**Background**

Analytical and clinical laboratories prepare hundreds of samples a day and feed them on to other instruments. Doing this by hand, tube by tube, is slow and leads to mix-ups. They need a benchtop Cartesian liquid handler and autosampler with eight probes and an eight-syringe pump, run from a computer.

**Goals**

- Room for at least 400 test tubes; racks for at least 250 come with the machine.
- Draw at least 0.8 ml through each probe, from as low as 6 mm above a tube's outer bottom.
- Sense when the probes touch liquid.
- Reach any tube within 1.5 s, and full depth within another 1.5 s.
- Place the probes within 0.5 mm of a taught point.
- Rinse the probes inside, and outside over their lowest 50 mm. Collect at least 3 litres of waste.
- Keep a 2-litre spill from the tubes on the machine.

**Constraints**

- Tubes are 10 x 75 mm with an 8.2 mm bore. The probes also serve microplates, so their pitch is 9 mm. Sample tubing takes 1/4-28 flat-bottomed fittings.
- The plungers together take 300 N. The probe row withstands an upward push of 48 N, shared by the probes.
- The payload at the probes is 0.3 kg of probes and tubing.
- The machine stands on a 750 mm deep bench, takes at most 1100 mm of its length, and fits under a shelf 750 mm above it. Collected waste may stand apart.
- Mass is at most 50 kg, for two people to lift.
- Supply is 230 V, 500 W at most, through a C14 inlet.
- IEC 61010-1 applies. Moving parts within reach keep a 25 mm finger gap.
- Volume is 150 a year. It is a middle-priced instrument: cost counts, after reliability.
- The maker is an instrument firm with its own machining, sheet-metal, electronics and assembly shops. Regional suppliers cast, forge, mould, print, extrude, plate and paint.

# The design

**Ten-millimetre tubes under nine-millimetre probes**

Tubes of 10 mm can't stand in a straight row at 9 mm pitch. Spacing them at 18 mm would halve the number. I stagger them 6 mm instead: neighbouring centres lie √(9² + 6²) = 10.8 mm apart, which leaves 0.6 mm of metal between 10.2 mm holes. That web is thin, but it only keeps tubes upright. The probes are staggered too, 1 mm each way, so a probe stands 2 mm off its tube's axis and its tip passes 1.6 mm inside the bore. Microplates still suit it.

Twelve rows of eight make a rack of 96. Five places at 120 mm pitch hold 480 tubes; three racks are supplied.

**The racks stay still**

A rack table that moves sideways is the simplest to guide. But five racks are 599 mm wide and would travel 480 mm; with a 150 mm tower beside them that makes 1229 mm, over the 1100 allowed. So the probes move.

A gantry on front and rear beams is stiffer than a cantilever, but its front beam stands where racks are lifted in. I choose one rear beam between tower and post, with a cantilever arm and a vertical mast on the arm's right side. Travel is 585 x 330 x 125 mm.

**Twist in the beam decides its section**

With the arm at full reach the probes are 492 mm ahead of the X rails. The 48 N push gives 48 × 0.492 = 24 N m. Two 15 mm rails, 86 mm apart, take this as 275 N, a pull on one and a push on the other, against 4.61 kN for each of four blocks.

The beam is a closed 6063 extrusion, 26 x 124 mm. Its walls enclose about 2200 mm², so it twists some 0.0006 rad at mid-span, or 0.3 mm at the probes. The same walls as an open channel would give several millimetres. Rail seats and ends are milled, since an extruded face isn't straight enough for rails.

**Belts for the long axes, a screw for the short one**

An 8 mm lead screw on X would have to turn at 3750 rpm for 500 mm/s. A 20-tooth pulley on a 3 mm belt moves 60 mm a turn and needs 500 rpm.

- X: about 4.8 kg moves. At 5 m/s² this needs 24 N plus friction. The NEMA 23 stepper gives 0.82 N m at its set current: 0.82 / 0.00955 = 86 N.
- Y: 2.1 kg needs 11 N. The NEMA 17 gives 0.53 / 0.00668 = 79 N through 14 teeth. The 48 N push lies 108 mm to the side of the 12 mm rail; 5.2 N m over its width is 430 N on two blocks of 2.84 kN each.
- Z: 48 N on an 8 mm lead needs 0.10 N m, with the screw taken as 64% efficient. The NEMA 14 gives about 0.16. The push acts 46 mm ahead of the screw and 27 mm beside it, so 2.2 and 1.3 N m fall on one long 9 mm block: 74 and 43 N over its 30 mm steel body, against 2.55 kN.

Each motor has an encoder, so a stall is reported. There are no brakes; screw friction and detent torque must hold the light head.

**Probes that mustn't buckle**

The probes are 1.5 mm stainless tube with a 0.8 mm bore, guided at the mast's foot. When one meets a tube's rim, 165 mm stands between the hub and the guide's lower face. If its tip doesn't slip, it buckles at π² × 193,000 × 0.228 / (0.7 × 165)² = 33 N. The Z motor therefore goes down on a second, low current, with about 19 N. A tip that slips can bend sooner. At full depth 128 mm stand below the guide; even if it clamped them, they would buckle at π² × 193,000 × 0.228 / (2 × 128)² = 6.6 N. A stiffer tube or a lower guide has to be worked out, then tested with the blow of the moving head.

**One bar works eight syringes**

Eight separate drives would allow eight different volumes, but 35 mm motors side by side take 280 mm, against 176 mm for syringes at 22 mm pitch, and each needs its own screw and driver. One bar moves all the plungers, so all channels draw the same volume: 17 mm² × 60 mm = 1.0 ml.

The syringes stand 58 mm ahead of the nut. At 300 N that is 17.4 N m, taken by four 8 x 12 mm bushes 45 mm apart: 193 N each, or 2 MPa. With bush friction the nut needs about 380 N. A 3 mm lead, taken as 31% efficient, and a 2:1 belt bring this to 0.29 N m at the motor, which should still give about 0.48 at 600 rpm, or 15 mm/s. The screw locks itself.

**Rinsing, waste and spills**

Each probe is rinsed in its own 5 mm well, where its own rinse liquid rises round it and overflows. Insert and body lift off for cleaning. The drain is only 78 mm above the bench and the 4-litre bottle is 340 mm high, so the bottle must stand below the bench. The tray is stainless, with welded corners and sealed screws.

**Frame and processes at 150 a year**

A 3 mm folded aluminium pan on three box ribs forms the base. A 10 mm milled wall and a 32 mm post carry the beam. If the arm runs into its 3 mm end strip at full speed, it brings ½ × 4.8 × 0.5² = 0.6 J; with 1 mm of squeeze the peak is 1.2 kN, which wall and post share through the beam. The M5 screws in their feet have little margin, so this blow is to be tested.

Long constant sections are extruded, flat housings laser-cut and folded, and precise pieces milled. Small covers are printed in nylon, which needs no tool. Rack ends, 900 a year, are moulded. So is the bezel, for its swept cheeks; at 150 a year its mould is the hardest to justify.

Rails, belts, motors, valves, syringes, supply and fan are bought.

**Leads and tubes**

Y's flat cables roll in a trough along the beam's lower front. The mast's cable and eight transfer tubes go over a sprung rod and hang in a free loop. I estimate the loop at 500 mm, with 490 needed at the far corner, so this must be tried. Beyond the inlet, live and neutral are double-insulated and clipped apart from low-voltage leads; an earthed barrier stands between the supply's terminals and the controller.

**Building and servicing**

Base, tray and wall come first, then the beam with its rails, then the post. Arm, mast and pump are built at the bench and bolted on. The chassis with supply and board follows, then rear panel and cover, then the liquid tubes with their ties, the rinse station and the racks. Each motor and sensor unplugs. The plungers are clamped with their drive against a hard stop, so they can't strike the ends of their bores.

**Check against the brief**

The model doesn't yet include the guard with its switch, or the contacts and detector channels for the other seven probes.

- Tubes: met, 480 places and racks for 288. The outer rows lie inside the travel.
- Volume: met, 1.0 ml. Lowest draw: met, 4.5 mm above the outer bottom.
- Liquid sensing: missed on seven probes, to be tested on the first. Only the first probe senses, so one short tube elsewhere goes unnoticed. Before release every probe needs its own contact and detector channel, which costs seven more leads in the tubes' arch. Their way there, and a detector board with eight channels, have to be worked out.
- Time: met by calculation. 585 mm at 500 mm/s, with 0.1 s for the ramps, take 1.3 s across; 125 mm at 125 mm/s take 1.0 s down.
- 0.5 mm placing: to be tested. The arm's open slot makes it soft in twist.
- Rinse: met, 56 mm outside. A tube filled to the brim wets more than that.
- Waste: met, 4 litres. Spill: the tray holds 649 × 396 × 12.5 mm = 3.2 litres, less a little for the racks; whether its clinched pins seal is to be tested.
- Pitch and fittings: met, 9 mm and 1/4-28.
- 300 N on the plungers: met by calculation for the drive. As pressure it would be 300 / (8 × 17) = 2.2 MPa at each valve; whether the valves bear that has to be asked of their maker. There is no relief valve, so one blocked line can take far more than its share before the motor stalls; to be tested. The guard that closes the finger gaps must also stop glass and spray from a burst barrel, and the test has to include one. After a stall the screw would hold the pressure even with the motor off, so the controller at once draws the plungers back 5 mm, or to the end of their stroke. At 15 mm/s this takes a third of a second, and it must be done before anyone opens the guard. If one line took all the 720 N that the motor can put on the plungers, its 42 MPa would squeeze the syringe's 60 mm of water by 1.2 mm; the water in its transfer tube, the tube's stretch and any air give more, so the 5 mm are to be tested. If the stop key, the guard's switch or a mains failure cuts the motor's supply first, the pressure stays; how the guard is kept shut until it is gone has to be worked out with the guard.
- 48 N at the probes: met for rails, and for drives at full current; on its low current Z gives way at about 19 N, and whether it may is to be asked of the buyer. Not shown for the probes: each takes 6 N, against 6.6 N at best for a slipping tip at full depth. The Z motor's own bearings take the thrust and are to be tested. The 0.3 kg payload is in the moving masses.
- Size: met without the guard, 985 mm long with the arm far right, 640 deep before mains and data plugs, which leaves 110 mm for them and the guard, about 630 high at the tubes' arch.
- Mass: met without the guard, estimated at 43 kg.
- Power: met, 350 W / 0.85 = 412 W at full output, through a C14 inlet.
- Finger gap: missed. The plunger bar keeps 25 mm from its shaft supports but comes within 7.5 mm of the syringes' open ends. At the ends of travel the mast closes to 3 mm from the beam's covers and the post, and the arm to about 1 mm from the plunger bar and 11 mm from the bezel. All these places are unguarded. Before release they need a clear hinged guard round the pump and the arm's travel, with a switch that cuts the motors' supply when it opens. Its size, cost and mass have to be worked out; 7 kg are left for it. The rest of IEC 61010-1 is to be tested.
- Cost: not costed.

design.py (build123d, millimetres) builds the pieces and their assembly, and ends with product, the parts list, where each made piece names the folder of its shop programs. Its other words: bodies: what moves as one, the first standing still; joins: how the copies of a body hold; joints: a tree, each at 0 in the pose drawn; stops: copies that meet at the end of a range; couples: gears, screws, belts and cables; cables: drawn only; order: each copy with the way it comes from, and how far; show: about six seconds of the product at work; beside: lies by the product; yearly: how many are made in a year; spec: the ratings, loads, sizes and flows of such a product; drives: what moves each axis; tools: tool points with their payload. Part 1 of 5:

FILE: design.py
import math
from functools import cache

from build123d import *


UP, DOWN, LEFT, RIGHT, FRONT, BACK = (0, 0, 1), (0, 0, -1), (-1, 0, 0), (1, 0, 0), (0, -1, 0), (0, 1, 0)
CUT, LOW = Mode.SUBTRACT, (Align.CENTER, Align.CENTER, Align.MIN)

# ---------------------------------------------------------------- threads
PORT, PORT_WELL = 6.35, 4.5  # 1/4-28 flat-bottom liquid port, and its plain end
PITCH = {3: 0.5, 4: 0.7, 5: 0.8, 6: 1, PORT: 0.907, 12: 1.5}
CORE = {3: 2.5, 4: 3.3, 5: 4.2, 6: 5, PORT: 5.5, 12: 10.5}
CLEAR = {3: 3.4, 4: 4.5, 5: 5.5, 6: 6.6}
HEAD_ROOM = {3: 6, 4: 7.5, 5: 9.5, 6: 11}
SINK = {3: 6.8, 4: 9, 5: 11.2}  # ISO 10642
PILOT = 2.3  # for a 2.9 tapping screw
CLINCH_HOLE, STANDOFF_HOLE = 5.4, 4.2  # for M4 self-clinching nuts and M3 standoffs
WASHER_T, LOCK_T, NUT_H = 0.8, {4: 0.9, 5: 1.2}, 3.2  # ISO 7089 M4, DIN 127 B, ISO 4032 M4
TIGHT, EASY, RING_FIT = -0.02, 0.02, -0.01  # reamed for a pressed and for a sliding dowel; bored for a bearing's outer ring
TURNED_EDGE, SMALL_EDGE = 0.8, 0.3
RIVET_HOLE, CORNER_GAP = 3.1, 0.2  # for a 3 mm blind rivet; between two legs that are welded
LEDGE_W, LEDGE_H, SEAT_STOCK = 2, 1.5, 0.4  # a rail lies against a ledge; the extrusion has stock on ledge and seat


def grid(us, vs):
    return [(u, v) for u in us for v in vs]


def square(pitch, u=0, v=0):
    return grid((u - pitch / 2, u + pitch / 2), (v - pitch / 2, v + pitch / 2))


def row(middle, pitch, count):
    return [middle + pitch * (k - (count - 1) / 2) for k in range(count)]


def shifted(points, du, dv):
    return [(u + du, v + dv) for u, v in points]


def on_x(x, points):
    return [(x, y, z) for y, z in points]


def on_y(y, points):
    return [(x, y, z) for x, z in points]


def on_z(z, points):
    return [(x, y, z) for x, y in points]


X_RANGE, Y_RANGE, Z_RANGE, PUMP_RANGE = (-70, 515), (-324, 6), (-125, 0), (-60, 0.5)
BUFFER_D, END_BUFFER, STOP_PAD, STOP_PIN_L, STOP_PIN_IN = 6, 3, 2, 16, 5
X_BUFFER_L, X_BUFFER_Z, Y_BUFFER_D, Y_BUFFER_H, Y_BUFFER_Z = 40, 36, 16, 5, -8  # they stop a carriage from full speed
HOME_STOP = STOP_PIN_L - STOP_PIN_IN + STOP_PAD  # the bare pin alone keeps a carriage off its home sensor
SENSOR_HOLES, SENSOR_FLANGE, FLAG_D, FLAG_L, FLAG_IN = (-9.5, 9.5), 3.1, 2.5, 12, 4

# ---------------------------------------------------------------- bought drive parts
NEMA = {  # side, length, hole square, pilot, pilot height, shaft, shaft length, corner
    23: (56.4, 56, 47.14, 38.1, 1.6, 6.35, 21, 4),
    17: (42.3, 48, 31, 22, 2, 5, 30, 4.5),
    14: (35, 42, 26, 22, 2, 8, 0, 3.5)}
ENCODER_D, ENCODER_L = 30, 10
SHAFT_IN, SHAFT_PLAY = 20, 0.08  # so much of a shaft is drawn inside its motor
Y_SHAFT_IN = NEMA[17][1] + ENCODER_L  # a double shaft, whose tail lies open in the encoder's cover: an anvil backs it while its bearing is pressed on
RAIL = {  # height, hole pitch, counterbore depth, block top, gap, block width, length, steel length, holes along, across, depth
    15: (10, 40, 4.5, 16, 4, 32, 42.1, 26.7, 20, 25, 4),
    12: (8, 25, 4.5, 13, 3, 27, 34.7, 21.7, 15, 20, 3.5),
    9: (6.5, 20, 3.5, 10, 2, 20, 39.9, 29.9, 16, 15, 3)}
BELT_PITCH, BELT_W, BELT_BACK, BELT_LAND, BELT_TOOTH = 3, 9, 0.8, 0.38, 1.15  # HTD 3M
PULLEY_HUB, PULLEY_FLANGE, PULLEY_FACE = 7.5, 1.2, 10.3
PULLEY_MID = PULLEY_HUB + PULLEY_FLANGE + PULLEY_FACE / 2
IDLER_MID = 8.5  # from the stud's seat to the belt's middle
X_TEETH, Y_TEETH, PUMP_TEETH = 20, 14, (20, 40)
Z_LEAD, PUMP_LEAD = 8, 3


def pitch_radius(teeth):
    return teeth * BELT_PITCH / (2 * math.pi)


def rail_holes(size, middle, length):
    return row(middle, RAIL[size][1], int((length - 10) // RAIL[size][1]) + 1)


# ---------------------------------------------------------------- base, tray, racks (origin: the deck's front left corner)
BASE_W, BASE_D, BASE_H, BASE_T, BASE_R = 914, 610, 30, 3, 4
RIB_W, RIB_H, RIB_T, RIB_X, RIB_Y = 40, 25, 5, (10, 904), (47, 308, 535)
FOOT_H, FOOT_SEAT, FOOT_X = 12, 3.4, (60, 835)
DECK = FOOT_H + RIB_H + BASE_T
ACCESSORY_D, ACCESSORY_HOLES = 5, grid(row(514, 78, 9), (467, 586))
AIR_SLOTS = grid((100,), row(390, 10, 10) + row(235, 10, 9))
SCREEN_X, SCREEN_Y, SCREEN_T, SCREEN_HOLES = (62, 136), (182, 448), 1, grid((75, 125), (187, 443))  # IEC 61010-1 fire screen over the slots
TRAY_X, TRAY_Y, TRAY_H, TRAY_T = (222, 874), (11, 410), 14, 1.5
TRAY_HOLES = grid((245, 851), (22, 399)) + [(473, 376)]
RACK_X, RACK_Y, RACKS_FITTED = row(547, 120, 5), 184, 3
RIB_HOLES = grid(RACK_X, RIB_Y[:2])  # under the tray
PIN_DX, PIN_Y, PIN_D, PIN_TIP, PIN_H, PIN_HOLE, PIN_SEAT = -40, (47, 308), 6, 1.5, 10, 6.5, 6.2  # a coned pin draws a rack in from 2.3 mm aside
PIN_HOLES = grid([x + PIN_DX for x in RACK_X], PIN_Y)
RACK_W, RACK_H, END_EDGE, END_CROWN, END_WALL = 119, 106, 7, 13, 2.2
END_CORNER, END_ROOM_CORNER, END_FILLET = 3.2, 1.5, END_WALL / 2  # the face's rim and the handle's root are rounded with half the wall
HANDLE_W, HANDLE_Z, HANDLE_OUT, END_MARKS = 64, 74, 25, grid((-53, 53), (6,))
SHELF_W, SHELF_L, SHELF_T, SHELF_LIP, SHELF_TAB, TAB_W = 105, 299, 1.5, 14.5, 10, 92
SHELF_Z = 103
SEAT_Z, FLOOR_Z, SEAT_HOLE = 38, 1, 6
RIVET_Y, RIVET_DROP, LUG_T, LUG_H, LUG_L = 8, 8.5, 2, 10.5, 14.5  # each lip is riveted to a lug of the rack's end
RIVET_HOLES = grid((RIVET_Y,), (FLOOR_Z + RIVET_DROP, SEAT_Z - RIVET_DROP, SHELF_Z - RIVET_DROP))
PROBES, PROBE_PITCH = 8, 9  # ANSI/SLAS microplate pitch
TUBE_HOLE, TUBE_ROWS, TUBE_STAGGER = 10.2, row(0, 22, 12), 6  # for 10 x 75 test tubes
PROBE_STAGGER = 2  # each probe stands toward its tube: its tip passes 1.6 mm inside a bore of 8.2


def staggered(x, y, stagger):
    return [(u, y + stagger * (0.5 - k % 2)) for k, u in enumerate(row(x, PROBE_PITCH, PROBES))]


TUBES = [p for y in TUBE_ROWS for p in staggered(0, y, TUBE_STAGGER)]
RINSE_AT, PEDESTAL_D, PEDESTAL_H, PEDESTAL_STEP = (368, 370), 52, 42, 20  # its wells lie 5 mm inside the Y axis's stop
RINSE_STUDS, RINSE_NUT_Z, RINSE_DOWELS, RINSE_DOWEL_IN = grid((-14, 14), (2,)), 6, grid((-10, 10), (17,)), 8
RINSE_W, RINSE_Y, RINSE_H, TROUGH_Y, TROUGH_L, TROUGH_W, TROUGH_FLOOR = 97, (-9, 33), 76, 5, 80, 22, 14  # its front is 2.5 mm behind a rack's handle
DRAIN_Z, RINSE_PORTS, INSERT_H, BASIN_Z = 16, (65, 25), 6, 2
WELL_D, WELL_DEEP, BLADE_L, BLADE_W, INSERT_PLUG = 5, 58, 72, 10, 3  # closed wells, 1.5 mm deeper than the probes reach
OVERFLOW_L, OVERFLOW_W = 56, 4.2
OVERFLOWS = grid((0,), row(0, BLADE_W + OVERFLOW_W + 0.2, 2))
BOTTLE_AT, BOTTLE_D, BOTTLE_H, CAP_H = (1048, 381), 160, 315, 340  # parked; at work it stands below the bench, so that the drain falls all the way

# ---------------------------------------------------------------- tower and post (same origin)
WALL_X, WALL_Y, WALL_H = (138, 148), (90, 601), 320
COVER_X, COVER_Y, COVER_H, COVER_T, COVER_LAP = (10, 150), (168.5, 604), 378, 2, 293
COVER_SIDE_HOLES = grid(row(380, 185, 3), (303,))
COVER_BAR, COVER_BAR_X, COVER_BAR_Y = 12, COVER_X[0] + COVER_T, (180, 590)
COVER_FOOT_HOLES, COVER_BAR_HOLES = grid(row(380, 185, 3), (COVER_BAR / 2,)), grid((COVER_BAR_X + COVER_BAR / 2,), row(400, 180, 3))
PEG_D, PEG_L, PEG_EYE, PEG_LEANS, PEG_HOLES = 25, 25, 17, (80, -10), grid((190, 580), (356,))  # the tubes run through both
GLAND_AT = (542, 295)
WALL_FOOT_HOLES = grid((sum(WALL_X) / 2,), (120, RIB_Y[1], 420, RIB_Y[2], 590))
POST_X, POST_Y, POST_H, POST_REAR_HOLES = (855, 887), (469, 599), 283, grid((866,), (255, 230, 160, 135))
POST_SIDE_HOLE = (488, 104)  # for accessories
POST_R, POST_FOOT_HOLES = 1.5, grid((sum(POST_X) / 2,), (485, RIB_Y[2], 583))
PANEL_X, PANEL_Y, PANEL_H, SHEET_T = (12.5, 147.5), 601, 375.5, 2
PANEL_WALL_HOLES, PANEL_CHASSIS_HOLES = grid((sum(WALL_X) / 2,), (30, 160, 290)), grid((21,), (30, 260))
FAN_AT, FAN_PITCH, FAN_BORE = (82, 329), 71.5, 76.4
INLET_AT, INLET_EARS = (100, 72), (-20, 20)  # IEC 60320 C14
PANEL_EARTH_AT, BASE_EARTH_AT, WALL_EARTH_AT, TERMINAL_T = (125, 30), (100, 560), (540, 45), 0.8
COVER_EARTH_AT, CHASSIS_EARTH_AT = (520, 130), (560, 130)  # the cover's lead hangs in the empty bay left of the chassis, and is too short to leave it
CORE_D, MAINS_CLIP_D, LOOM_CLIP_D, P_CLIP_T, P_CLIP_W, P_CLIP_LEG = 3.2, 6.4, 11, 1.2, 10, 8  # live and neutral are double-insulated
DROP_CLIPS_AT, RUN_CLIPS_AT, LOOM_CLIP_AT = grid((557,), (230, 172, 112)), grid((515, 462), (74,)), (430, 130)  # on the wall
BARRIER_Y, BARRIER_Z, BARRIER_W, BARRIER_EARS = (436, 456), (32, 64), 70, 14  # earthed, between the supply's mains terminals and the board
BARRIER_RIVETS, BARRIER_CLIP_AT = grid((449,), (39, 57)), (93, 61)
FILTER_AT, FILTER_HOLES = (105, 210), grid((-18.5, 18.5), (-64, 64))
CHASSIS_X, CHASSIS_Y, CHASSIS_H, CHASSIS_FOOT, CHASSIS_EAR = 32, 205, 280, 24, 20
CHASSIS_FOOT_HOLES = grid((48,), (230, 400, 580))
SUPPLY_AT, SUPPLY_HOLES = (317.5, 90), grid((-75, 75), (-25, 25))
BOARD_AT, BOARD_W, BOARD_H, BOARD_T, STANDOFF_H = (440.5, 20), 160, 244, 1.6, 10
BOARD_X = CHASSIS_X + STANDOFF_H
BOARD_HOLES = grid((5, 140), (5, 118, 239)) + grid((140,), (68, 178))
EDGE_SOCKETS = {"Bus socket": (36, 53, 40), "Serial socket": (92, 31, 18), "Input header": (152, 42, 42), "Output header": (208, 52, 52)}  # place, body, mouth
EDGE_AXIS, D_SUB_BACK, D_SUB_EARS = 6.3, 9.12, {"Bus socket": 47.1, "Serial socket": 25}  # IEC 60807
D_SUB_FLANGE, JACK_D, JACK_PITCH = PANEL_Y - BOARD_AT[0] - BOARD_W, 2.85, 0.635  # the flange lies on the panel; 4-40 UNC
HARNESS = {"Pump": (16, 28), "Z": (16, 60), "Y": (16, 92), "X": (16, 136), "Valves": (60, 14), "Display": (100, 14)}  # 12-way plugs
POWER_PLUGS = {"Supply": (16, 222), "Fan": (116, 230)}

# ---------------------------------------------------------------- X beam (origin: on the wall, in the rail seat's plane, at the belt's middle)
BEAM_Y, BEAM_H = 542, 205
BEAM_L, BEAM_D, BEAM_Z, RECESS_Z, RECESS_D, BEAM_FACE, BEAM_BACK, BEAM_RIB = POST_X[0] - WALL_X[1], 26, (-69, 55), 19, 8, 5, 3, 6
BEAM_PORTS, BEAM_DOWELS = grid((17.5,), (38, 12, -12, -52)), grid((6.5,), (-24.5, 24.5))
X_RAIL_L, X_RAIL_Z = 700, (-43, 43)
X_RAIL_HOLES = grid(rail_holes(15, BEAM_L / 2, X_RAIL_L), X_RAIL_Z)
X_MOTOR_X, X_IDLER_X, X_BELT_Y = -57, 690, RECESS_D - IDLER_MID
X_BRACKET_Y, X_BRACKET_T, X_BRACKET_HOLES, TENSION = -18, 3, grid((-42,), (-20, 20)), 4
X_SENSOR_AT, X_LEAD_AT, LEAD_HOLE, FLAT_CABLE_AT = (-54, 7), (-60, -4), 12, (-50, -64)
SKIN_T, SKIN_FRONT, HOOD_TOP, HOOD_EDGE, TROUGH_EDGE, SKIN_SCREW_Y = 2, -73, 67, 29, -32, 20.5
HOOD_HOLES, TROUGH_HOLES = grid((50, 230, 540, 657), (SKIN_SCREW_Y,)), grid(row(BEAM_L / 2, 200, 4), (SKIN_SCREW_Y,))
DUCT_X, DUCT_D, DUCT_Z, DUCT_HOLES = (14, 705), 22, (-20, 59), grid((29, 671), (24,))
CLIP_Z, CLIP_W = (110, 148), 4
ROD_X, ROD_D, ROD_RISE, ROD_BEND, ROD_REACH, ROD_FOOT_H, ROD_FOOT_HOLES = 412, 6, 155, 30, 15, 9, grid((-12, 12), (0,))
ROD_BOSS_W, ROD_BOSS_H, ROD_SET_Z = 16, 22, 18
# X carriage (origin: on its front face, on the arm's axis)
ARM_X, ARM_H = 261, 203
X_PLATE_X, X_PLATE_T, X_PLATE_H, X_BLOCK_X = (-40, 76), 8, 120, (-16, 52)
X_MID = BEAM_H - ARM_H
X_BLOCK_HOLES = [p for x, z in grid(X_BLOCK_X, X_RAIL_Z) for p in grid(row(x, RAIL[15][8], 2), row(z + X_MID, RAIL[15][9], 2))]
CLAMP_TEETH, CLAMP_W, CLAMP_T, CLAMP_GAP, JAW_T, GROOVE_W, GROOVE_DEEP = 12, 20, 5, 1, 3, 2, 1.3  # HTD 3M; the gap squeezes the belt's back by 15 %
CLAMP_X, CLAMP_BELT, CLAMP_HOLES, JAW_HOLES = row(0, CLAMP_TEETH * BELT_PITCH, 2), CLAMP_W - BELT_W / 2, grid((-5.5, 5.5), (3,)), [(0, 5.5)]
GROOVES = [((x, CLAMP_W + 2), (x, CLAMP_W - BELT_W)) for x in row(0, BELT_PITCH, CLAMP_TEETH)]
ANCHOR_X, ANCHOR_Z = 17.5, (-2, X_MID + pitch_radius(X_TEETH) - BELT_LAND - JAW_T)  # a key reaches the clamp's screws between the blocks
ANCHOR_HOLES = grid(row(ANCHOR_X, 20, 2), (3,))

# ---------------------------------------------------------------- Y arm (origin: on its axis, where it meets the root)
ARM_W, ARM_T, ARM_L, ARM_SLOT, ARM_BACK, ARM_WALL, ARM_CAP = 56, 54, 454, 36, 6, 3, 12
ARM_PORTS, ARM_LINES = grid((-22, 22), (-21.5, 21.5)), (-9, -4)
ARM_DOWELS = grid((ARM_BACK / 2 - ARM_W / 2,), (-13, 13))
ROOT_L, ROOT_WALL, WING_W, WING_H, WING_T, WING_NOTCH = 58, 13, 80, 98, 8, 44
WING_HOLES, WING_DOWELS = grid((-34, 34), (-42, 42)), grid((-34, 34), (0,))  # the screws lie 16 mm clear of the arm, for the driver
ARM_Y = BEAM_Y - RAIL[15][3] - X_PLATE_T - ROOT_L
Y_MOTOR_Y, Y_IDLER_Y, Y_BELT_Z, X_FLAG_AT = 35, -437.5, 16.5, (ROOT_L + RAIL[15][3] + X_PLATE_T + X_SENSOR_AT[0], X_MID + X_SENSOR_AT[1])
Y_RAIL_L, Y_RAIL_Y, Y_RAIL_Z, Y_BLOCK_Y = 440, -224, -3, (-78.5, -37.5)
Y_RAIL_HOLES = grid(rail_holes(12, Y_RAIL_Y, Y_RAIL_L), (Y_RAIL_Z,))
Y_SEAT = -ARM_W / 2 + ARM_BACK
Y_BLOCK_TOP = Y_SEAT + RAIL[12][3]
Y_BLOCK_HOLES = [p for y in Y_BLOCK_Y for p in grid(row(y, RAIL[12][8], 2), row(Y_RAIL_Z, RAIL[12][9], 2))]
Y_CARRIAGE_Y, Y_CARRIAGE_X, Y_JAW = (-96, -HOME_STOP - Y_RANGE[1]), 29, pitch_radius(Y_TEETH) - BELT_LAND - JAW_T
Y_CLAMP_Y, Y_CLAMP_Z = Y_MOTOR_Y - 31.5 * BELT_PITCH, Y_BELT_Z - CLAMP_BELT
Y_SENSOR_AT, Y_STOP_AT, Y_LEAD_AT = (6, -8), (0, 3), (22.5, -8)
Y_CAP_W, Y_CAP_T, Y_CAP_SPIGOT, Y_CAP_SEAT = 42, 4, 3.5, 4.5  # carries the motor shaft's end, beyond the pulley
CABLE_Y, CABLE_PLATE_W, CABLE_PLATE_Z, CABLE_CLAMP_Z, CABLE_SCREWS = BEAM_Y + FLAT_CABLE_AT[0] - ARM_Y, 34, (-30, 16), -23, (-13, 13)
CABLE_PLATE_HOLES, CABLE_CLAMP_HOLES = (grid([CABLE_Y + d for d in CABLE_SCREWS], (z,)) for z in (9, CABLE_CLAMP_Z))
IDLER_BLOCK_Y, IDLER_BLOCK_HOLES = (-448, Y_CARRIAGE_Y[0] + Y_RANGE[0] - Y_BUFFER_H), grid((0,), row(Y_IDLER_Y + 0.5, 12, 2))
IDLER_SLOT_Y, IDLER_SLOT_L = Y_IDLER_Y + 0.5, 12 + CLEAR[4] + TENSION
CAP_SCREW_AT = (-449.5, Y_RAIL_Z)
NUT_BAR_T = 4
BRACKET_T, BRACKET_Z, BRACKET_HOLES, EAR_T, EAR_Z = 5, (-25, 29), grid(row(-45, 19, 3), (-4.5,)), 8, (-15, 19)

# ---------------------------------------------------------------- Z mast (origin: on the screw's axis, at the profile's lower end)
MAST_X, MAST_Y, MAST_L, MAST_WALL, MAST_SIDE, MAST_CAP = (-25, 21), (-32, 40), 292, 2, 3, 5
MAST_AT = (ARM_X + Y_CARRIAGE_X + BRACKET_T - MAST_X[0], ARM_Y - MAST_Y[1], 171)
MAST_PORTS, MAST_SLOT_W, MAST_SLOT_Z, T_SLOT_X, MAST_GLAND = [(16.5, -27.5), (17, 36), (-21.5, 4)], 8, (68, 241), -19, (0, 28)
SPINE_W, SPINE_Y, SPINE_H, SPINE_HOLES = 25, (28, 36), 230, grid((-7, 7), (32,))
Z_PLATE_T, Z_SENSOR_Y, Z_BUFFER_Y, Z_STOP_AT, Z_NUT_PCD = 6, -22, 14.5, (5, 15), 16
Z_RAIL_L, Z_RAIL_Z, Z_BLOCK_Z, Z_BEARING_Z = 180, 129, 185, (27, 39)
Z_RAIL_HOLES = grid((0,), rail_holes(9, Z_RAIL_Z, Z_RAIL_L))
Z_BLOCK_TOP = SPINE_Y[0] - RAIL[9][3]
Z_BLOCK_HOLES = grid(row(0, RAIL[9][9], 2), row(Z_BLOCK_Z, RAIL[9][8], 2))
Z_BEARING_HOLES, Z_NUT_HOLES = grid((-7, 7), (sum(Z_BEARING_Z) / 2,)), square(Z_NUT_PCD / math.sqrt(2))
SLIDER_TOP, SLIDER_SHELF, SLIDER_FRONT, SLIDER_BACK_T = SPINE_H - HOME_STOP, 198, -29, 5.5
SLIDER_BOTTOM = Z_BEARING_Z[1] + END_BUFFER - Z_RANGE[0]
TONGUE_HOLES, TONGUE_W, TONGUE_KEY = grid((0,), (201.5, 209)), 7, 2  # the tongue is keyed in the slider
HEAD_X, HEAD_Y, HOLDER_W, HOLDER_Y, HOLDER_Z, CARRIER_T = 27, -46, 77, (-55, -39), (192, 232), 5
PROBE_AT = staggered(HEAD_X, HEAD_Y, PROBE_STAGGER)
HOLDER_HOLES = grid((HEAD_X - 18, HEAD_X + 27), (199,))
HOLDER_DOWELS = shifted(HOLDER_HOLES, 0, 12)
PROBE_D, PROBE_BORE, PROBE_L, HUB_D, HUB_H, FITTING_IN, FITTING_H = 1.5, 0.8, 227, 5.4, 5, 8, 12
TIP_D, TIP_L, HUB_Z = 1, 4, HOLDER_Z[1] - FITTING_IN - HUB_H
FOOT_PLATE_T, GUIDE_T, GUIDE_W, GUIDE_HOLES = 6, 6, 20, grid(row(HEAD_X, 78, 2), (HEAD_Y,))
CONTACT_AT, CONTACT_L = (PROBE_AT[0][0], HUB_Z + HUB_H / 2), 12  # a screw on the first probe's dry hub, for the level detector
LEVEL_X, LEVEL_Y, LEVEL_Z, LID_Y, LID_TOP, LEVEL_WALL = (MAST_X[1], 80), (-6, 35), (27, 69), -20, 63, 2.5
LEVEL_HOLES, LID_HOLES, LEVEL_LEAD = grid((2, 13), (45,)), grid((26,), (32.5, 57.5)), (14, 58)
LEVEL_BOARD_AT, LEVEL_BOARD, LEVEL_BOARD_HOLES = (54, 24, 45), (44, 29), grid((-17.5, 17.5), (0,))

# ---------------------------------------------------------------- pump and bezel (origin: on the deck, under the middle of the pump plate's face)
PUMP_AT = (76, 66)
PLATE_W, PLATE_T, PLATE_Z, PLATE_SLOT_W, PLATE_SLOT_Z = 116, 6, (28, 287), 10, (62, 193)
SHAFT_X, SHAFT_Y, SHAFT_D, POST_Z, SHAFT_POST_D, SHAFT_POST_L = (-39, 39), -12, 8, (65, 251.5), 24, 22
SHAFT_POST_H = 12  # the upper posts lie flat under the valves: the bar stays 25 mm from posts and feet, the finger gap of IEC 61010-1
SHAFT_L, SHAFT_SEAT, POST_DOWEL, FOOT_DRAIN = 200, 20, 8.5, 3  # the shaft stands in its foot; a dowel turns each bore upright
POST_DOWELS = shifted(grid(SHAFT_X, POST_Z), POST_DOWEL, 0)
SCREW_Y, PUMP_CENTRES = 30, 66.81  # a belt of 75 teeth
LOWER_Z, UPPER_Z, MOTOR_SEAT, SHELF_SCREW_X = (76, 96), (200, 212), 82, (-26, 26)
SHELF_RIGHT = WALL_X[0] - PUMP_AT[0]
SHELF_FRONT_HOLES = grid(SHELF_SCREW_X, (sum(LOWER_Z) / 2, sum(UPPER_Z) / 2))
SHELF_WALL_HOLES = grid((36, 92), (sum(LOWER_Z) / 2,)) + grid((36, 54), (sum(UPPER_Z) / 2,))
RETAINER_T, RETAINER_GAP, RETAINER_HOLES, PUMP_NUT_HOLES = 2, 0.2, square(30, 0, SCREW_Y), square(25 / math.sqrt(2), 0, SCREW_Y)
PUMP_BELT_Z, PUMP_SENSOR_Y, PUMP_STOP_AT = 61.5, 54, (17, 53)
CARRIER_Z = (LOWER_Z[1] + RETAINER_T + END_BUFFER - PUMP_RANGE[0], UPPER_Z[0] - HOME_STOP - PUMP_RANGE[1])
STOP_LUG_W, STOP_LUG_Y, PAD_SQUEEZE = 6, (7, 13), 0.5  # once the home pad has given so much, a lug on the nut's carrier meets the upper shelf
PLUNGER_L, TIP_GAP = 94, 0.5  # the plungers are clamped with the lug on the shelf and their tips so far from the bores' ends
BAR_W, BAR_Y, BAR_Z, BAR_BODY_W, BAR_BODY_Y, BAR_BODY_H = 172, (-37, -2), (162, 176), 102, -21.5, 57
BUSH_D, BUSH_L, BLADE_HOLES = 10, 12, grid((0,), (168, 181))  # ISO 3547 bushes in 10 H7 seats
SYRINGE_X, SYRINGE_Y, BARREL_Z, BUTTON_D = row(0, 22, PROBES), -28, 184, 6
VALVE_X, VALVE_Y, VALVE_Z, VALVE_H, VALVE_BEAM_T, VALVE_HEAD_H, VALVE_PORT_X = (-133, 111), -87, 273, 30, 20, 23, 5.5
VALVE_MOUNT, COIL_D, COIL_L, COIL_Z, COIL_PLUG_Z = grid((-8, 8), (-8.8,)), 19, 40, 1, (-6, -1.5)
VALVE_HOLES, VALVE_BEAM_HOLES = [p for x in SYRINGE_X for p in shifted(VALVE_MOUNT, x, VALVE_Z)], grid((-33, 33), (VALVE_Z - 6,))
VALVE_COVER_HOLES, VALVE_COVER_SINK, VALVE_LEAD_AT = grid((VALVE_X[0] + VALVE_H / 2, VALVE_X[1] - VALVE_H / 2), (VALVE_Z,)), 26, (0, VALVE_Z + 4)
VALVE_LEAD_X, VALVE_VENTS = -97, grid(row(0, 22, PROBES + 1), (-59,))  # the leads pass left of the first valve; the vents lie under the coils
BEZEL_W, BEZEL_FLAT, BEZEL_Y, BEZEL_SWEEP, BEZEL_H, BEZEL_NOSE, BEZEL_WALL = 152, 104, (1, 102), 9, 380, 334, 3
BEZEL_FOOT_HOLES, BEZEL_FOOT_T, BEZEL_FEET = [(-64, 34), (-64, 70), (48, 34)], 4, (((-BEZEL_W / 2, -56), 78), ((40, 56), 42))
BEZEL_FILLET, BEZEL_FOOT_FILLET = BEZEL_WALL / 2, 1.2  # where the sides meet cheeks and top, and the long foot
LAMP_AT, BEZEL_SEAM_Z, DRAFT = (-26, 310), 315, math.tan(math.radians(0.6))
KEYPAD, WINDOW, WINDOW_T, WINDOW_AT = (92, 60), (44, 10), 2, (10, 17)
DISPLAY_BOARD, DISPLAY_V, DISPLAY_DEEP, DISPLAY_HOLES = (88, 40), 6, 10, grid((-39, 39), (-15, 15))
SLOPE_RISE = BEZEL_H - BEZEL_NOSE
SLOPE = Plane((0, BEZEL_Y[0] + SLOPE_RISE / 2, BEZEL_NOSE + SLOPE_RISE / 2), RIGHT, (0, -1, 1))

# ---------------------------------------------------------------- where the sub-assemblies stand
BASE = Pos(0, 0, DECK)
BEAM = BASE * Pos(WALL_X[1], BEAM_Y, BEAM_H)
ARM = BASE * Pos(ARM_X, ARM_Y, ARM_H)
CARRIAGE = ARM * Pos(0, ROOT_L, 0)
MAST = BASE * Pos(MAST_AT)
PUMP = BASE * Pos(*PUMP_AT)
PEDESTAL = BASE * Pos(*RINSE_AT, TRAY_T)
RINSE = PEDESTAL * Pos(0, 0, PEDESTAL_STEP)
RACKS = [BASE * Pos(x, RACK_Y, TRAY_T) for x in RACK_X[-RACKS_FITTED:]]


# ================================================================ features
def aim(at, way, x_dir=None):
    """The place at a point whose z axis runs along way."""
    return Location(Plane(origin=at, x_dir=x_dir, z_dir=way))


def along(at, way, distance):
    return Vector(at) + Vector(way) * distance


def block(xs, ys, zs, mode=Mode.ADD):
    with Locations((sum(xs) / 2, sum(ys) / 2, sum(zs) / 2)):
        Box(abs(xs[1] - xs[0]), abs(ys[1] - ys[0]), abs(zs[1] - zs[0]), mode=mode)


def rods(points, way, d, length, mode=Mode.ADD):
    with Locations(*[aim(p, way) for p in points]):
        Cylinder(d / 2, length, align=LOW, mode=mode)


def outline(corners):
    """A face from corners (u, v) or (u, v, radius)."""
    with BuildSketch() as sketch:
        Polygon(*[c[:2] for c in corners], align=None)
        for radius in sorted({c[2] for c in corners if len(c) > 2}):
            wanted = [Vector(c[:2]) for c in corners if c[2:] == (radius,)]
            fillet([v for v in sketch.vertices() if any((Vector(v) - w).length < 1e-4 for w in wanted)], radius)
    return sketch.sketch


def frame(us, vs, radius=0):
    return outline([(u, v, radius) if radius else (u, v) for u, v in ((us[0], vs[0]), (us[1], vs[0]), (us[1], vs[1]), (us[0], vs[1]))])


def obround(points, length, width, angle=0):
    with BuildSketch() as sketch:
        with Locations(*points):
            SlotOverall(length, width, rotation=angle)
    return sketch.sketch


def prism(section, axis, span, mode=Mode.ADD):
    """Extrudes a section drawn in (y, z), (x, z) or (x, y) along "x", "y" or "z" over a span."""
    plane, way = {"x": (Plane.YZ, RIGHT), "y": (Plane.XZ, BACK), "z": (Plane.XY, UP)}[axis]
    extrude(Pos(Vector(way) * span[0]) * (plane * section), amount=span[1] - span[0], dir=way, mode=mode)


def spun(profile):
    """A solid of revolution about z from corners (r, z)."""
    with BuildPart() as solid:
        revolve(Plane.XZ * outline(profile), Axis.Z)
    return solid.part


def hexagon(across, z0, z1, mode=Mode.ADD):
    with BuildSketch() as sketch:
        RegularPolygon(across / 2, 6, major_radius=False)
    prism(sketch.sketch, "z", (z0, z1), mode)


def flange(a, b, out, up, height, t, r, ears=0):
    """A leg folded up from the sheet's edge a-b (on its outer skin); ears widen the leg to close a corner."""
    plane, run = Plane(a, out, Vector(out).cross(Vector(up))), Vector(b) - Vector(a)
    with BuildSketch() as bend:
        with Locations((0, r + t)):
            Circle(r + t)
            Circle(r, mode=CUT)
        add(frame((0, r + t), (0, r + t)), mode=Mode.INTERSECT)
    extrude(plane * bend.sketch, amount=run.length, dir=run.normalized())
    extrude(Pos(run.normalized() * -ears) * (plane * frame((r, r + t), (r + t, height))), amount=run.length + 2 * ears, dir=run.normalized())


def pan(xs, ys, up, t, r, height):
    """A sheet whose outer skin lies at z = 0, with all four edges folded toward up; the legs meet corner to corner, to be welded."""
    (x0, x1), (y0, y1) = (xs[0] + r + t, xs[1] - r - t), (ys[0] + r + t, ys[1] - r - t)
    block((x0, x1), (y0, y1), (0, t * up[2]))
    for y, out in ((y0, FRONT), (y1, BACK)):
        flange((x0, y, 0), (x1, y, 0), out, up, height, t, r, r - CORNER_GAP)
    for x, out in ((x0, LEFT), (x1, RIGHT)):
        flange((x, y0, 0), (x, y1, 0), out, up, height, t, r, r - CORNER_GAP)


def rail_seat(size, face, out, z, stock):
    """Adds to a section the ledge under a rail at z, which stands out of a face, and any stock for milling."""
    edge = z - size / 2
    add(frame(sorted((face - out, face + out * LEDGE_H)), (edge - LEDGE_W, edge + stock)))
    if stock:
        add(frame(sorted((face - out, face + out * stock)), (edge, edge + size + 0.5)))


def hole(points, way, d, depth, kind="drill", through=True, cbore=None, csk=None):
    """Holes from points along way. kind: drill, ream, tap, port, flat (flat-bottomed) or seat (bored for a bearing); a blind one ends in its drill's point."""
    steps = [(0, 0), (d / 2, 0)]
    if cbore:
        steps = [(0, 0), (cbore[0] / 2, 0), (cbore[0] / 2, cbore[1]), (d / 2, cbore[1])]
    if csk:
        steps = [(0, 0), (csk / 2, 0), (d / 2, (csk - d) / 2)]
    steps.append((d / 2, depth))
    if not through and kind in ("tap", "port", "ream"):
        d, depth = drilled(kind, d, depth)
        steps += [(d / 2, steps[-1][1]), (d / 2, depth)]
    steps.append((0, depth if through or kind in ("flat", "port", "seat") else depth + 0.3 * d))
    tool = spun(steps)
    with Locations(*[aim(p, way) for p in points]):
        add(tool, mode=CUT)


def drilled(kind, d, depth):
    """Size and depth of the drill that goes before a tap or reamer in a blind hole."""
    if kind == "ream":
        return round(d - 0.2, 1), depth + 0.8
    return CORE[d], depth + (PORT_WELL if kind == "port" else 2 * PITCH[d])


def tap(points, way, m, depth, through=False):
    hole(points, way, m, depth, "tap", through)


def clearance(points, way, m, depth, sunk=0, csk=False):
    hole(points, way, CLEAR[m], depth, cbore=(HEAD_ROOM[m], sunk) if sunk else None, csk=SINK[m] if csk else None)


def dowel(points, way, d, fit, depth, through=False):
    hole(points, way, d + fit, depth, "ream", through, csk=d + 0.6)


# ================================================================ base
def make_base_pan():
    with BuildPart() as part:
        pan((0, BASE_W), (0, BASE_D), DOWN, BASE_T, BASE_R, BASE_H)
        prism(obround(AIR_SLOTS, 60, 5), "z", (-BASE_T, 0), CUT)
        hole(on_z(0, SCREEN_HOLES), DOWN, RIVET_HOLE, BASE_T)
        hole(on_z(0, ACCESSORY_HOLES), DOWN, ACCESSORY_D, BASE_T, csk=ACCESSORY_D + 0.6)
        clearance(on_z(0, RIB_HOLES), DOWN, 3, BASE_T, csk=True)
        clearance(on_z(0, COVER_BAR_HOLES + CHASSIS_FOOT_HOLES + [BASE_EARTH_AT] + shifted(BEZEL_FOOT_HOLES, *PUMP_AT)), DOWN, 4, BASE_T)
        clearance(on_z(0, WALL_FOOT_HOLES + POST_FOOT_HOLES), DOWN, 5, BASE_T)
        hole(on_z(0, TRAY_HOLES), DOWN, CLINCH_HOLE, BASE_T)
    return part.part


def make_base_rib():
    columns = grid((sum(WALL_X) / 2, sum(POST_X) / 2), (0,))
    with BuildPart() as part:
        prism(frame((-RIB_W / 2, RIB_W / 2), (-RIB_H, 0)), "x", RIB_X)
        prism(frame((RIB_T - RIB_W / 2, RIB_W / 2 - RIB_T), (RIB_T - RIB_H, -RIB_T)), "x", RIB_X, CUT)
        tap([(x, 0, 0) for x in RACK_X], DOWN, 3, RIB_T, True)
        clearance(on_z(0, columns), DOWN, 5, RIB_T)
        hole(on_z(-RIB_H, columns), UP, 12, RIB_T)
        tap([(x, 0, -RIB_H) for x in FOOT_X], UP, 5, RIB_T, True)
    return part.part


def make_tray():
    """It holds a spill: the corners are welded, pins and studs are clinched in, and its screws have sealing washers."""
    with BuildPart() as part:
        pan(TRAY_X, TRAY_Y, UP, TRAY_T, TRAY_T, TRAY_H)
        clearance(on_z(0, TRAY_HOLES), UP, 4, TRAY_T)
        hole(on_z(0, PIN_HOLES), UP, PIN_HOLE, TRAY_T)
        hole(on_z(0, shifted(RINSE_STUDS, *RINSE_AT)), UP, 4, TRAY_T)
    return part.part


def rack_sheet(up):
    t, x, y = SHELF_T, SHELF_W / 2 - 2 * SHELF_T, SHELF_L / 2 - 2 * SHELF_T
    block((-x, x), (-y, y), (0, t * up[2]))
    for side in (-1, 1):
        flange((side * x, -y, 0), (side * x, y, 0), (side, 0, 0), up, SHELF_LIP, t, t, 2 * t)
        flange((-TAB_W / 2, side * y, 0), (TAB_W / 2, side * y, 0), (0, side, 0), up, SHELF_TAB, t, t)
        hole(on_x(side * SHELF_W / 2, grid(row(0, SHELF_L - 2 * RIVET_Y, 2), (RIVET_DROP * up[2],))), (-side, 0, 0), RIVET_HOLE, t)


def make_rack_shelf():
    with BuildPart() as part:
        rack_sheet(DOWN)
        hole(on_z(0, TUBES), DOWN, TUBE_HOLE, SHELF_T)
    return part.part


def make_rack_seat():  # its holes centre the tubes' round bottoms
    with BuildPart() as part:
        rack_sheet(DOWN)
        hole(on_z(0, TUBES), DOWN, SEAT_HOLE, SHELF_T)
    return part.part


def make_rack_floor():
    """A hole and a slot take the tray's pins, whichever way round the rack is set down."""
    with BuildPart() as part:
        rack_sheet(UP)
        for side in (-1, 1):
            front, rear = ((side * PIN_DX, side * (y - RACK_Y)) for y in PIN_Y)
            hole(on_z(0, [front]), UP, PIN_SEAT, SHELF_T)
            prism(obround([rear], PIN_SEAT + 2, PIN_SEAT, 90), "z", (0, SHELF_T), CUT)
    return part.part


def rack_end_body(wall):
    """The crowned end plate, or with a wall the room behind its face; the sides have 1.5 degrees of draft."""
    rise, lean = END_CROWN - END_EDGE, END_CROWN * math.tan(math.radians(1.5))
    crown = (RACK_W ** 2 / 4 + rise ** 2) / (2 * rise)
    with BuildPart() as body:
        loft([Plane.XZ.offset(y) * frame((inset - RACK_W / 2, RACK_W / 2 - inset), (inset, RACK_H - inset), END_ROOM_CORNER if wall else END_CORNER) for y, inset in ((0, wall), (END_CROWN + 1, wall + lean))])
        with Locations((0, crown - END_CROWN, RACK_H / 2)):
            Cylinder(crown - wall, 2 * RACK_H, rotation=(0, 0, 90), mode=Mode.INTERSECT)
        fillet(body.faces().sort_by(Axis.Y)[0].edges(), END_FILLET)
    return body.part


def rack_lug(side, z):
    """A drafted lug inside a sheet's lip, and two webs on which the lip's end stands."""
    face, root = SHELF_W / 2 - SHELF_T, -END_EDGE
    loft([Plane.XZ.offset(-y) * frame(sorted((side * (face - LUG_T + (y - RIVET_Y) * DRAFT), side * (face - y * DRAFT))), row(z, LUG_H - 2 * y * DRAFT, 2)) for y in (root, LUG_L)])
    for web in row(z, 8, 2):
        loft([Plane.XZ.offset(-y) * frame(sorted((side * (face - 1), side * (RACK_W / 2 - 1.5))), row(web, 1.4 - 2 * y * DRAFT, 2)) for y in (root, 0)])
    hole([(side * face, RIVET_Y, z)], (-side, 0, 0), RIVET_HOLE, LUG_T + 0.1)


def make_rack_end():
    with BuildPart() as part:
        add(rack_end_body(0))
        loft([Plane.XZ.offset(y) * frame((-w / 2, w / 2), (HANDLE_Z - t / 2, HANDLE_Z + t / 2), 0.8) for y, w, t in ((END_EDGE, HANDLE_W + 1, 3.4), (HANDLE_OUT, HANDLE_W, 2.4))])
        fillet(part.faces().filter_by(GeomType.CYLINDER).sort_by(SortBy.AREA)[-1].inner_wires()[0].edges(), END_FILLET)
        add(rack_end_body(END_WALL), mode=CUT)
        rods(on_y(-END_EDGE - 0.4, END_MARKS), FRONT, 3, 2, CUT)
        for side, (_, z) in grid((-1, 1), RIVET_HOLES):
            rack_lug(side, z)
    return part.part


def make_rinse_pedestal():
    """The rinse body stands on its step, on two dowels, and lifts off for cleaning."""
    with BuildPart() as part:
        Cylinder(PEDESTAL_D / 2, PEDESTAL_H, align=LOW)
        block((-PEDESTAL_D, PEDESTAL_D), (RINSE_Y[0] - 0.3, PEDESTAL_D), (PEDESTAL_STEP, PEDESTAL_H), CUT)
        hole(on_z(PEDESTAL_STEP, RINSE_STUDS), DOWN, CLEAR[4], PEDESTAL_STEP, cbore=(12, PEDESTAL_STEP - RINSE_NUT_Z))
        dowel(on_z(PEDESTAL_STEP, RINSE_DOWELS), DOWN, 5, 4 * TIGHT, RINSE_DOWEL_IN)
    return part.part


def make_rinse_body():
    with BuildPart() as part:
        prism(frame((-RINSE_W / 2, RINSE_W / 2), RINSE_Y, 2), "z", (0, RINSE_H))
        prism(obround([(0, TROUGH_Y)], TROUGH_L, TROUGH_W), "z", (TROUGH_FLOOR, RINSE_H), CUT)
        hole(on_z(0, RINSE_DOWELS), UP, 5.2, RINSE_DOWEL_IN + 1, through=False, csk=6.5)
        tap([(0, RINSE_Y[1], DRAIN_Z)], FRONT, 12, RINSE_Y[1] - TROUGH_Y - TROUGH_W / 2 + 3.5)  # it runs on as a sump: the barb's bore lies below the floor
        tap(on_x(-RINSE_W / 2, grid((TROUGH_Y,), RINSE_PORTS)), RIGHT, PORT, (RINSE_W - TROUGH_L) / 2 + 1, True)
    return part.part


def make_rinse_insert():
    """What a probe dispenses wells up round it, overflows into the basin and falls through two slots into the trough."""
    basin = BLADE_W + 2 * OVERFLOW_W
    with BuildPart() as part:
        prism(obround([(0, 0)], TROUGH_L + 10, TROUGH_W + 6), "z", (0, INSERT_H))
        prism(obround([(0, 0)], TROUGH_L - 0.6, TROUGH_W - 0.6), "z", (-INSERT_PLUG, 0))
        prism(obround([(0, 0)], BLADE_L, BLADE_W), "z", (BASIN_Z - WELL_DEEP - 4, -INSERT_PLUG))
        prism(obround([(0, 0)], TROUGH_L - 2, basin + 0.6), "z", (BASIN_Z, INSERT_H), CUT)
        prism(obround(OVERFLOWS, OVERFLOW_L, OVERFLOW_W), "z", (-INSERT_PLUG, BASIN_Z), CUT)
        hole(on_z(BASIN_Z, staggered(0, 0, PROBE_STAGGER)), DOWN, WELL_D, WELL_DEEP, through=False, csk=WELL_D + 1)
    return part.part


# ================================================================ tower and post
def beam_end(points):
    return shifted(points, BEAM_Y, BEAM_H)


def make_tower_wall():
    inner, outer = WALL_X
    t, (sensor_y, sensor_z) = outer - inner, beam_end([X_SENSOR_AT])[0]
    with BuildPart() as part:
        prism(frame(WALL_Y, (0, WALL_H), 2), "x", WALL_X)
        prism(frame((BEAM_Y - 9, BEAM_Y + 8), (BEAM_H - 15, BEAM_H + 15), 5), "x", WALL_X, CUT)  # belt window
        prism(obround(beam_end([FLAT_CABLE_AT]), 32, 10), "x", WALL_X, CUT)  # flat cable
        clearance(on_x(inner, beam_end(BEAM_PORTS)), RIGHT, 6, t)
        dowel(on_x(outer, beam_end(BEAM_DOWELS)), LEFT, 5, EASY, t, True)
        tap(on_x(inner, beam_end(X_BRACKET_HOLES)), RIGHT, 5, t, True)
        tap([(outer, sensor_y + d, sensor_z) for d in SENSOR_HOLES], LEFT, 3, t, True)
        hole(on_x(outer, beam_end([X_LEAD_AT])), LEFT, LEAD_HOLE, t)
        tap(on_x(inner, [WALL_EARTH_AT, LOOM_CLIP_AT] + DROP_CLIPS_AT + RUN_CLIPS_AT), RIGHT, 4, 6.8)
        tap(on_x(outer, COVER_SIDE_HOLES), LEFT, 4, t, True)
        prism(obround([(GLAND_AT[0], WALL_H)], 2 * (WALL_H - GLAND_AT[1]) + 12.2, 12.2, 90), "x", WALL_X, CUT)  # the gland lifts out with its cable
        clearance(on_x(outer, shifted(SHELF_WALL_HOLES, PUMP_AT[1], 0)), LEFT, 4, t, csk=True)
        tap(on_z(0, WALL_FOOT_HOLES), UP, 5, 14.5)
        tap(on_y(WALL_Y[1], PANEL_WALL_HOLES), FRONT, 4, 7.5)
    return part.part


def make_post():
    inner, outer = POST_X
    with BuildPart() as part:
        prism(frame(POST_X, POST_Y, POST_R), "z", (0, POST_H))
        clearance(on_x(outer, beam_end(BEAM_PORTS)), LEFT, 6, outer - inner, sunk=outer - inner - 10)
        dowel(on_x(inner, beam_end(BEAM_DOWELS)), RIGHT, 5, EASY, 9)
        tap(on_z(0, POST_FOOT_HOLES), UP, 5, 14.5)
        tap(on_y(POST_Y[1], POST_REAR_HOLES), FRONT, 5, 10)
        tap(on_x(inner, [POST_SIDE_HOLE]), RIGHT, 6, 12)
    return part.part


def make_tower_cover():
    (left, right), t = COVER_X, COVER_T
    section = outline([(left + t, 0), (left + t, COVER_H - t, t), (right - t, COVER_H - t, t), (right - t, COVER_LAP),
                       (right, COVER_LAP), (right, COVER_H, 2 * t), (left, COVER_H, 2 * t), (left, 0)])
    with BuildPart() as part:
        prism(section, "y", COVER_Y)
        rods(on_x(right, [GLAND_AT]), LEFT, 20, t, CUT)
        clearance(on_x(right, COVER_SIDE_HOLES), LEFT, 4, t)
        clearance(on_x(right, PEG_HOLES), LEFT, 5, t)
        clearance(on_x(left, COVER_FOOT_HOLES), RIGHT, 4, t)
        hole(on_x(left, [COVER_EARTH_AT]), RIGHT, 4, t)
    return part.part

def make_cover_bar():  # the cover's left side is screwed to it from outside
    with BuildPart() as part:
        block((COVER_BAR_X, COVER_BAR_X + COVER_BAR), COVER_BAR_Y, (0, COVER_BAR))
        tap(on_x(COVER_BAR_X, COVER_FOOT_HOLES), RIGHT, 4, COVER_BAR, True)
        tap(on_z(0, COVER_BAR_HOLES), UP, 4, COVER_BAR, True)
    return part.part


def make_peg():
    with BuildPart() as part:
        Cylinder(PEG_D / 2, PEG_L, align=LOW)
        chamfer(part.edges().filter_by(GeomType.CIRCLE), TURNED_EDGE)
        tap([(0, 0, 0)], UP, 5, 7.5)
        hole([(0, PEG_D / 2, PEG_EYE)], FRONT, 8, PEG_D)
    return part.part


def edge_place(name):
    return BOARD_X + BOARD_T + EDGE_AXIS, BOARD_AT[1] + EDGE_SOCKETS[name][0]


def make_rear_panel():
    span = (PANEL_Y, PANEL_Y + SHEET_T)
    with BuildPart() as part:
        prism(outline([(PANEL_X[0], 0.5), (PANEL_X[1], 0.5), (PANEL_X[1], PANEL_H, 2), (PANEL_X[0], PANEL_H, 2)]), "y", span)
        rods(on_y(PANEL_Y, [FAN_AT]), BACK, FAN_BORE, SHEET_T, CUT)
        prism(frame(row(INLET_AT[0], 27.5, 2), row(INLET_AT[1], 47.5, 2), 2), "y", span, CUT)
        prism(obround([(90, 232)], 50, 5), "y", span, CUT)
        for name, (_, _, mouth) in EDGE_SOCKETS.items():
            x, z = edge_place(name)
            prism(frame((x - 7.5, x + 6), row(z, mouth + 2, 2), 1), "y", span, CUT)
            if name in D_SUB_EARS:
                prism(obround([(x, z)], D_SUB_EARS[name] + 3.2, 3.2, 90), "y", span, CUT)  # for the jack screws
        clearance(on_y(PANEL_Y, PANEL_WALL_HOLES + PANEL_CHASSIS_HOLES + [PANEL_EARTH_AT] + square(FAN_PITCH, *FAN_AT) + shifted(FILTER_HOLES, *FILTER_AT)), BACK, 4, SHEET_T)
        clearance([(INLET_AT[0] + d, PANEL_Y, INLET_AT[1]) for d in INLET_EARS], BACK, 3, SHEET_T)
    return part.part


def make_chassis():
    t, x, rear = SHEET_T, CHASSIS_X, PANEL_Y - 2 * SHEET_T
    with BuildPart() as part:
        block((x, x + t), (CHASSIS_Y, rear), (2 * t, CHASSIS_H))
        flange((x, CHASSIS_Y, 2 * t), (x, rear - 6, 2 * t), DOWN, RIGHT, CHASSIS_FOOT, t, t)
        flange((x + t, rear, 10), (x + t, rear, CHASSIS_H), BACK, LEFT, CHASSIS_EAR, t, t)
        clearance(on_x(x, shifted(SUPPLY_HOLES, *SUPPLY_AT)), RIGHT, 4, t)
        hole(on_x(x, shifted(BOARD_HOLES, *BOARD_AT)), RIGHT, STANDOFF_HOLE, t)
        hole(on_z(0, CHASSIS_FOOT_HOLES), UP, CLINCH_HOLE, t)
        hole(on_y(PANEL_Y, PANEL_CHASSIS_HOLES), FRONT, CLINCH_HOLE, t)
        hole(on_x(x, BARRIER_RIVETS), RIGHT, RIVET_HOLE, t)
        hole(on_x(x, [CHASSIS_EARTH_AT]), RIGHT, 4, t)
    return part.part


def make_mains_barrier():
    t, x, (front, rear), (low, high) = SHEET_T, CHASSIS_X + SHEET_T, BARRIER_Y, BARRIER_Z
    with BuildPart() as part:
        block((x, x + t), (front + 2 * t, rear), BARRIER_Z)
        flange((x, front + 2 * t, low), (x, front + 2 * t, high), FRONT, RIGHT, BARRIER_W, t, t, BARRIER_EARS)
        hole(on_x(x, BARRIER_RIVETS), RIGHT, RIVET_HOLE, t)
        hole(on_y(front, [BARRIER_CLIP_AT]), BACK, CLINCH_HOLE, t)
    return part.part


def bare_board(us, vs, holes):
    with BuildPart() as part:
        prism(frame(us, vs), "z", (0, BOARD_T))
        rods(on_z(0, holes), UP, 3.2, BOARD_T, CUT)
    return part.part


def make_controller_board():
    ears = [(BOARD_W - D_SUB_BACK, v) for name, pitch in D_SUB_EARS.items() for v in row(EDGE_SOCKETS[name][0], pitch, 2)]
    return bare_board((0, BOARD_W), (0, BOARD_H), BOARD_HOLES + ears)


def make_display_board():
    return bare_board(*(row(0, size, 2) for size in DISPLAY_BOARD), DISPLAY_HOLES)


def make_level_board():
    return bare_board(*(row(0, size, 2) for size in LEVEL_BOARD), LEVEL_BOARD_HOLES)


def bezel_body(wall):
    """The bezel with swept cheeks and sloping display face, or with a wall the room in it; sides and top are drafted toward the front."""
    half, flat, rear = BEZEL_W / 2 - wall, BEZEL_FLAT / 2 - wall / 6, BEZEL_Y[1]
    nose, top, front = BEZEL_NOSE - wall * math.tan(math.pi / 8), BEZEL_H - wall, BEZEL_Y[0] + wall
    sweep = BEZEL_SWEEP * (half - flat) / ((BEZEL_W - BEZEL_FLAT) / 2)
    with BuildPart() as body:
        loft([Plane.XY.offset(z) * outline([(-half, y + sweep), (-flat, y), (flat, y), (half, y + sweep), (half, rear), (-half, rear)])
              for z, y in ((0, front), (nose, front), (top, front + top - nose))], ruled=True)
        loft([Plane.XZ.offset(-y) * frame((inset - half, half - inset), (-1, top - inset)) for y, inset in ((0, rear * DRAFT), (rear, 0))], mode=Mode.INTERSECT)
        fillet([e for e in body.edges() if e.center().Z > 1 and e.center().Y < rear - 1 and abs(e.center().X) > half - 2], BEZEL_FILLET)
    return body.part


def slope_opening(us, vs, depth, reach):
    """Cuts a frame, which lies at a depth under the display face, along the mould's pull."""
    extrude(Pos(0, reach, 0) * (SLOPE.offset(-depth) * frame(us, vs)), amount=reach + 6, dir=FRONT, mode=CUT)


def make_bezel():
    with BuildPart() as part:
        add(bezel_body(0))
        add(bezel_body(BEZEL_WALL), mode=CUT)
        for xs, end in BEZEL_FEET:
            loft([Plane.XZ.offset(-y) * frame((xs[0] + y * DRAFT * (xs[0] > 0), xs[1] - y * DRAFT), (0, BEZEL_FOOT_T + (end - y) * DRAFT)) for y in (BEZEL_Y[0], end)])
        add(bezel_body(0), mode=Mode.INTERSECT)
        fillet(part.edges().sort_by_distance((BEZEL_WALL - BEZEL_W / 2, BEZEL_FEET[0][1] / 2, BEZEL_FOOT_T + 1))[0], BEZEL_FOOT_FILLET)
        loft([Plane.XZ.offset(-y) * frame(row(0, PLATE_W + 2 * gap, 2), (PLATE_Z[0] - gap, PLATE_Z[1] + gap)) for y, gap in ((0, 0.7), (12, 0.3))], mode=CUT)
        extrude(SLOPE * frame(row(0, KEYPAD[0] + 1, 2), (-SLOPE_RISE, KEYPAD[1] / 2 + 0.5)), amount=-1, mode=CUT)
        block(row(0, KEYPAD[0] + 1, 2), (0, BEZEL_Y[0] + 1), (PLATE_Z[1], BEZEL_NOSE), CUT)
        block(row(0, KEYPAD[0] + 1, 2), (0, BEZEL_Y[0] + 1.5), row(BEZEL_SEAM_Z, 1, 2), CUT)
        pocket = row(WINDOW_AT[0], WINDOW[0] + 0.6, 2), row(WINDOW_AT[1], WINDOW[1] + 0.6, 2)
        extrude(SLOPE * frame(*pocket), amount=-WINDOW_T, mode=CUT)
        slope_opening(*pocket, WINDOW_T, 0)
        slope_opening(row(WINDOW_AT[0], WINDOW[0] - 3, 2), row(WINDOW_AT[1], WINDOW[1] - 3, 2), WINDOW_T, 4)
        slope_opening((-6, 6), (-26, -23), 1, 6)  # the keypad's tail
        rods(on_y(3, [LAMP_AT]), BACK, 7, 2)
        rods(on_y(0, [LAMP_AT]), BACK, 3.1, 6, CUT)
        clearance([SLOPE.from_local_coords((u, v + DISPLAY_V, -1)) for u, v in DISPLAY_HOLES], -SLOPE.z_dir, 3, BEZEL_WALL - 1, csk=True)  # under the keypad
        rods(on_z(0, BEZEL_FOOT_HOLES), UP, 5, 2 * BEZEL_FOOT_T, CUT)
    return part.part


def make_bezel_return():  # closes the step to the tower's cover; a piece of its own
    left, right, top = BEZEL_WALL - BEZEL_W / 2, COVER_X[0] + COVER_T - PUMP_AT[0], BEZEL_H - BEZEL_WALL
    with BuildPart() as part:
        prism(outline([(left, 0), (right, 0), (right, top), (left, top, BEZEL_FILLET + 0.2)]), "y", (BEZEL_Y[1] - BEZEL_WALL, BEZEL_Y[1]))
    return part.part


def make_display_window():
    with BuildPart() as part:
        prism(frame(*(row(0, size, 2) for size in WINDOW)), "z", (0, WINDOW_T))
    return part.part


# ================================================================ X axis
def beam_section(stock=0):
    (low, high), back, web = BEAM_Z, BEAM_D - BEAM_BACK, RECESS_D + BEAM_FACE
    with BuildSketch() as room:
        add(outline([(BEAM_FACE, low + 5, 1), (back, low + 5, 1), (back, high - 5, 1), (BEAM_FACE, high - 5, 1), (BEAM_FACE, 30, 1), (web, 30, 1), (web, -30, 1), (BEAM_FACE, -30, 1)]))
        for y, z in BEAM_PORTS:
            add(frame((y - 5.5, BEAM_D), (z - 5.5, z + 5.5), 2), mode=CUT)
        add(frame((BEAM_D - BEAM_RIB, BEAM_D), (BEAM_PORTS[1][1], BEAM_PORTS[0][1])), mode=CUT)  # takes the duct's screws
    with BuildSketch() as section:
        add(outline([(0, low, 0.5), (BEAM_D, low, 0.5), (BEAM_D, high, 0.5), (0, high, 0.5), (0, RECESS_Z, 0.5), (RECESS_D, RECESS_Z, 0.5), (RECESS_D, -RECESS_Z, 0.5), (0, -RECESS_Z, 0.5)]))
        add(room.sketch, mode=CUT)
        for z in X_RAIL_Z:
            rail_seat(15, 0, -1, z, stock)
        with Locations(*BEAM_PORTS):
            Circle(CORE[6] / 2, mode=CUT)
    return section.sketch
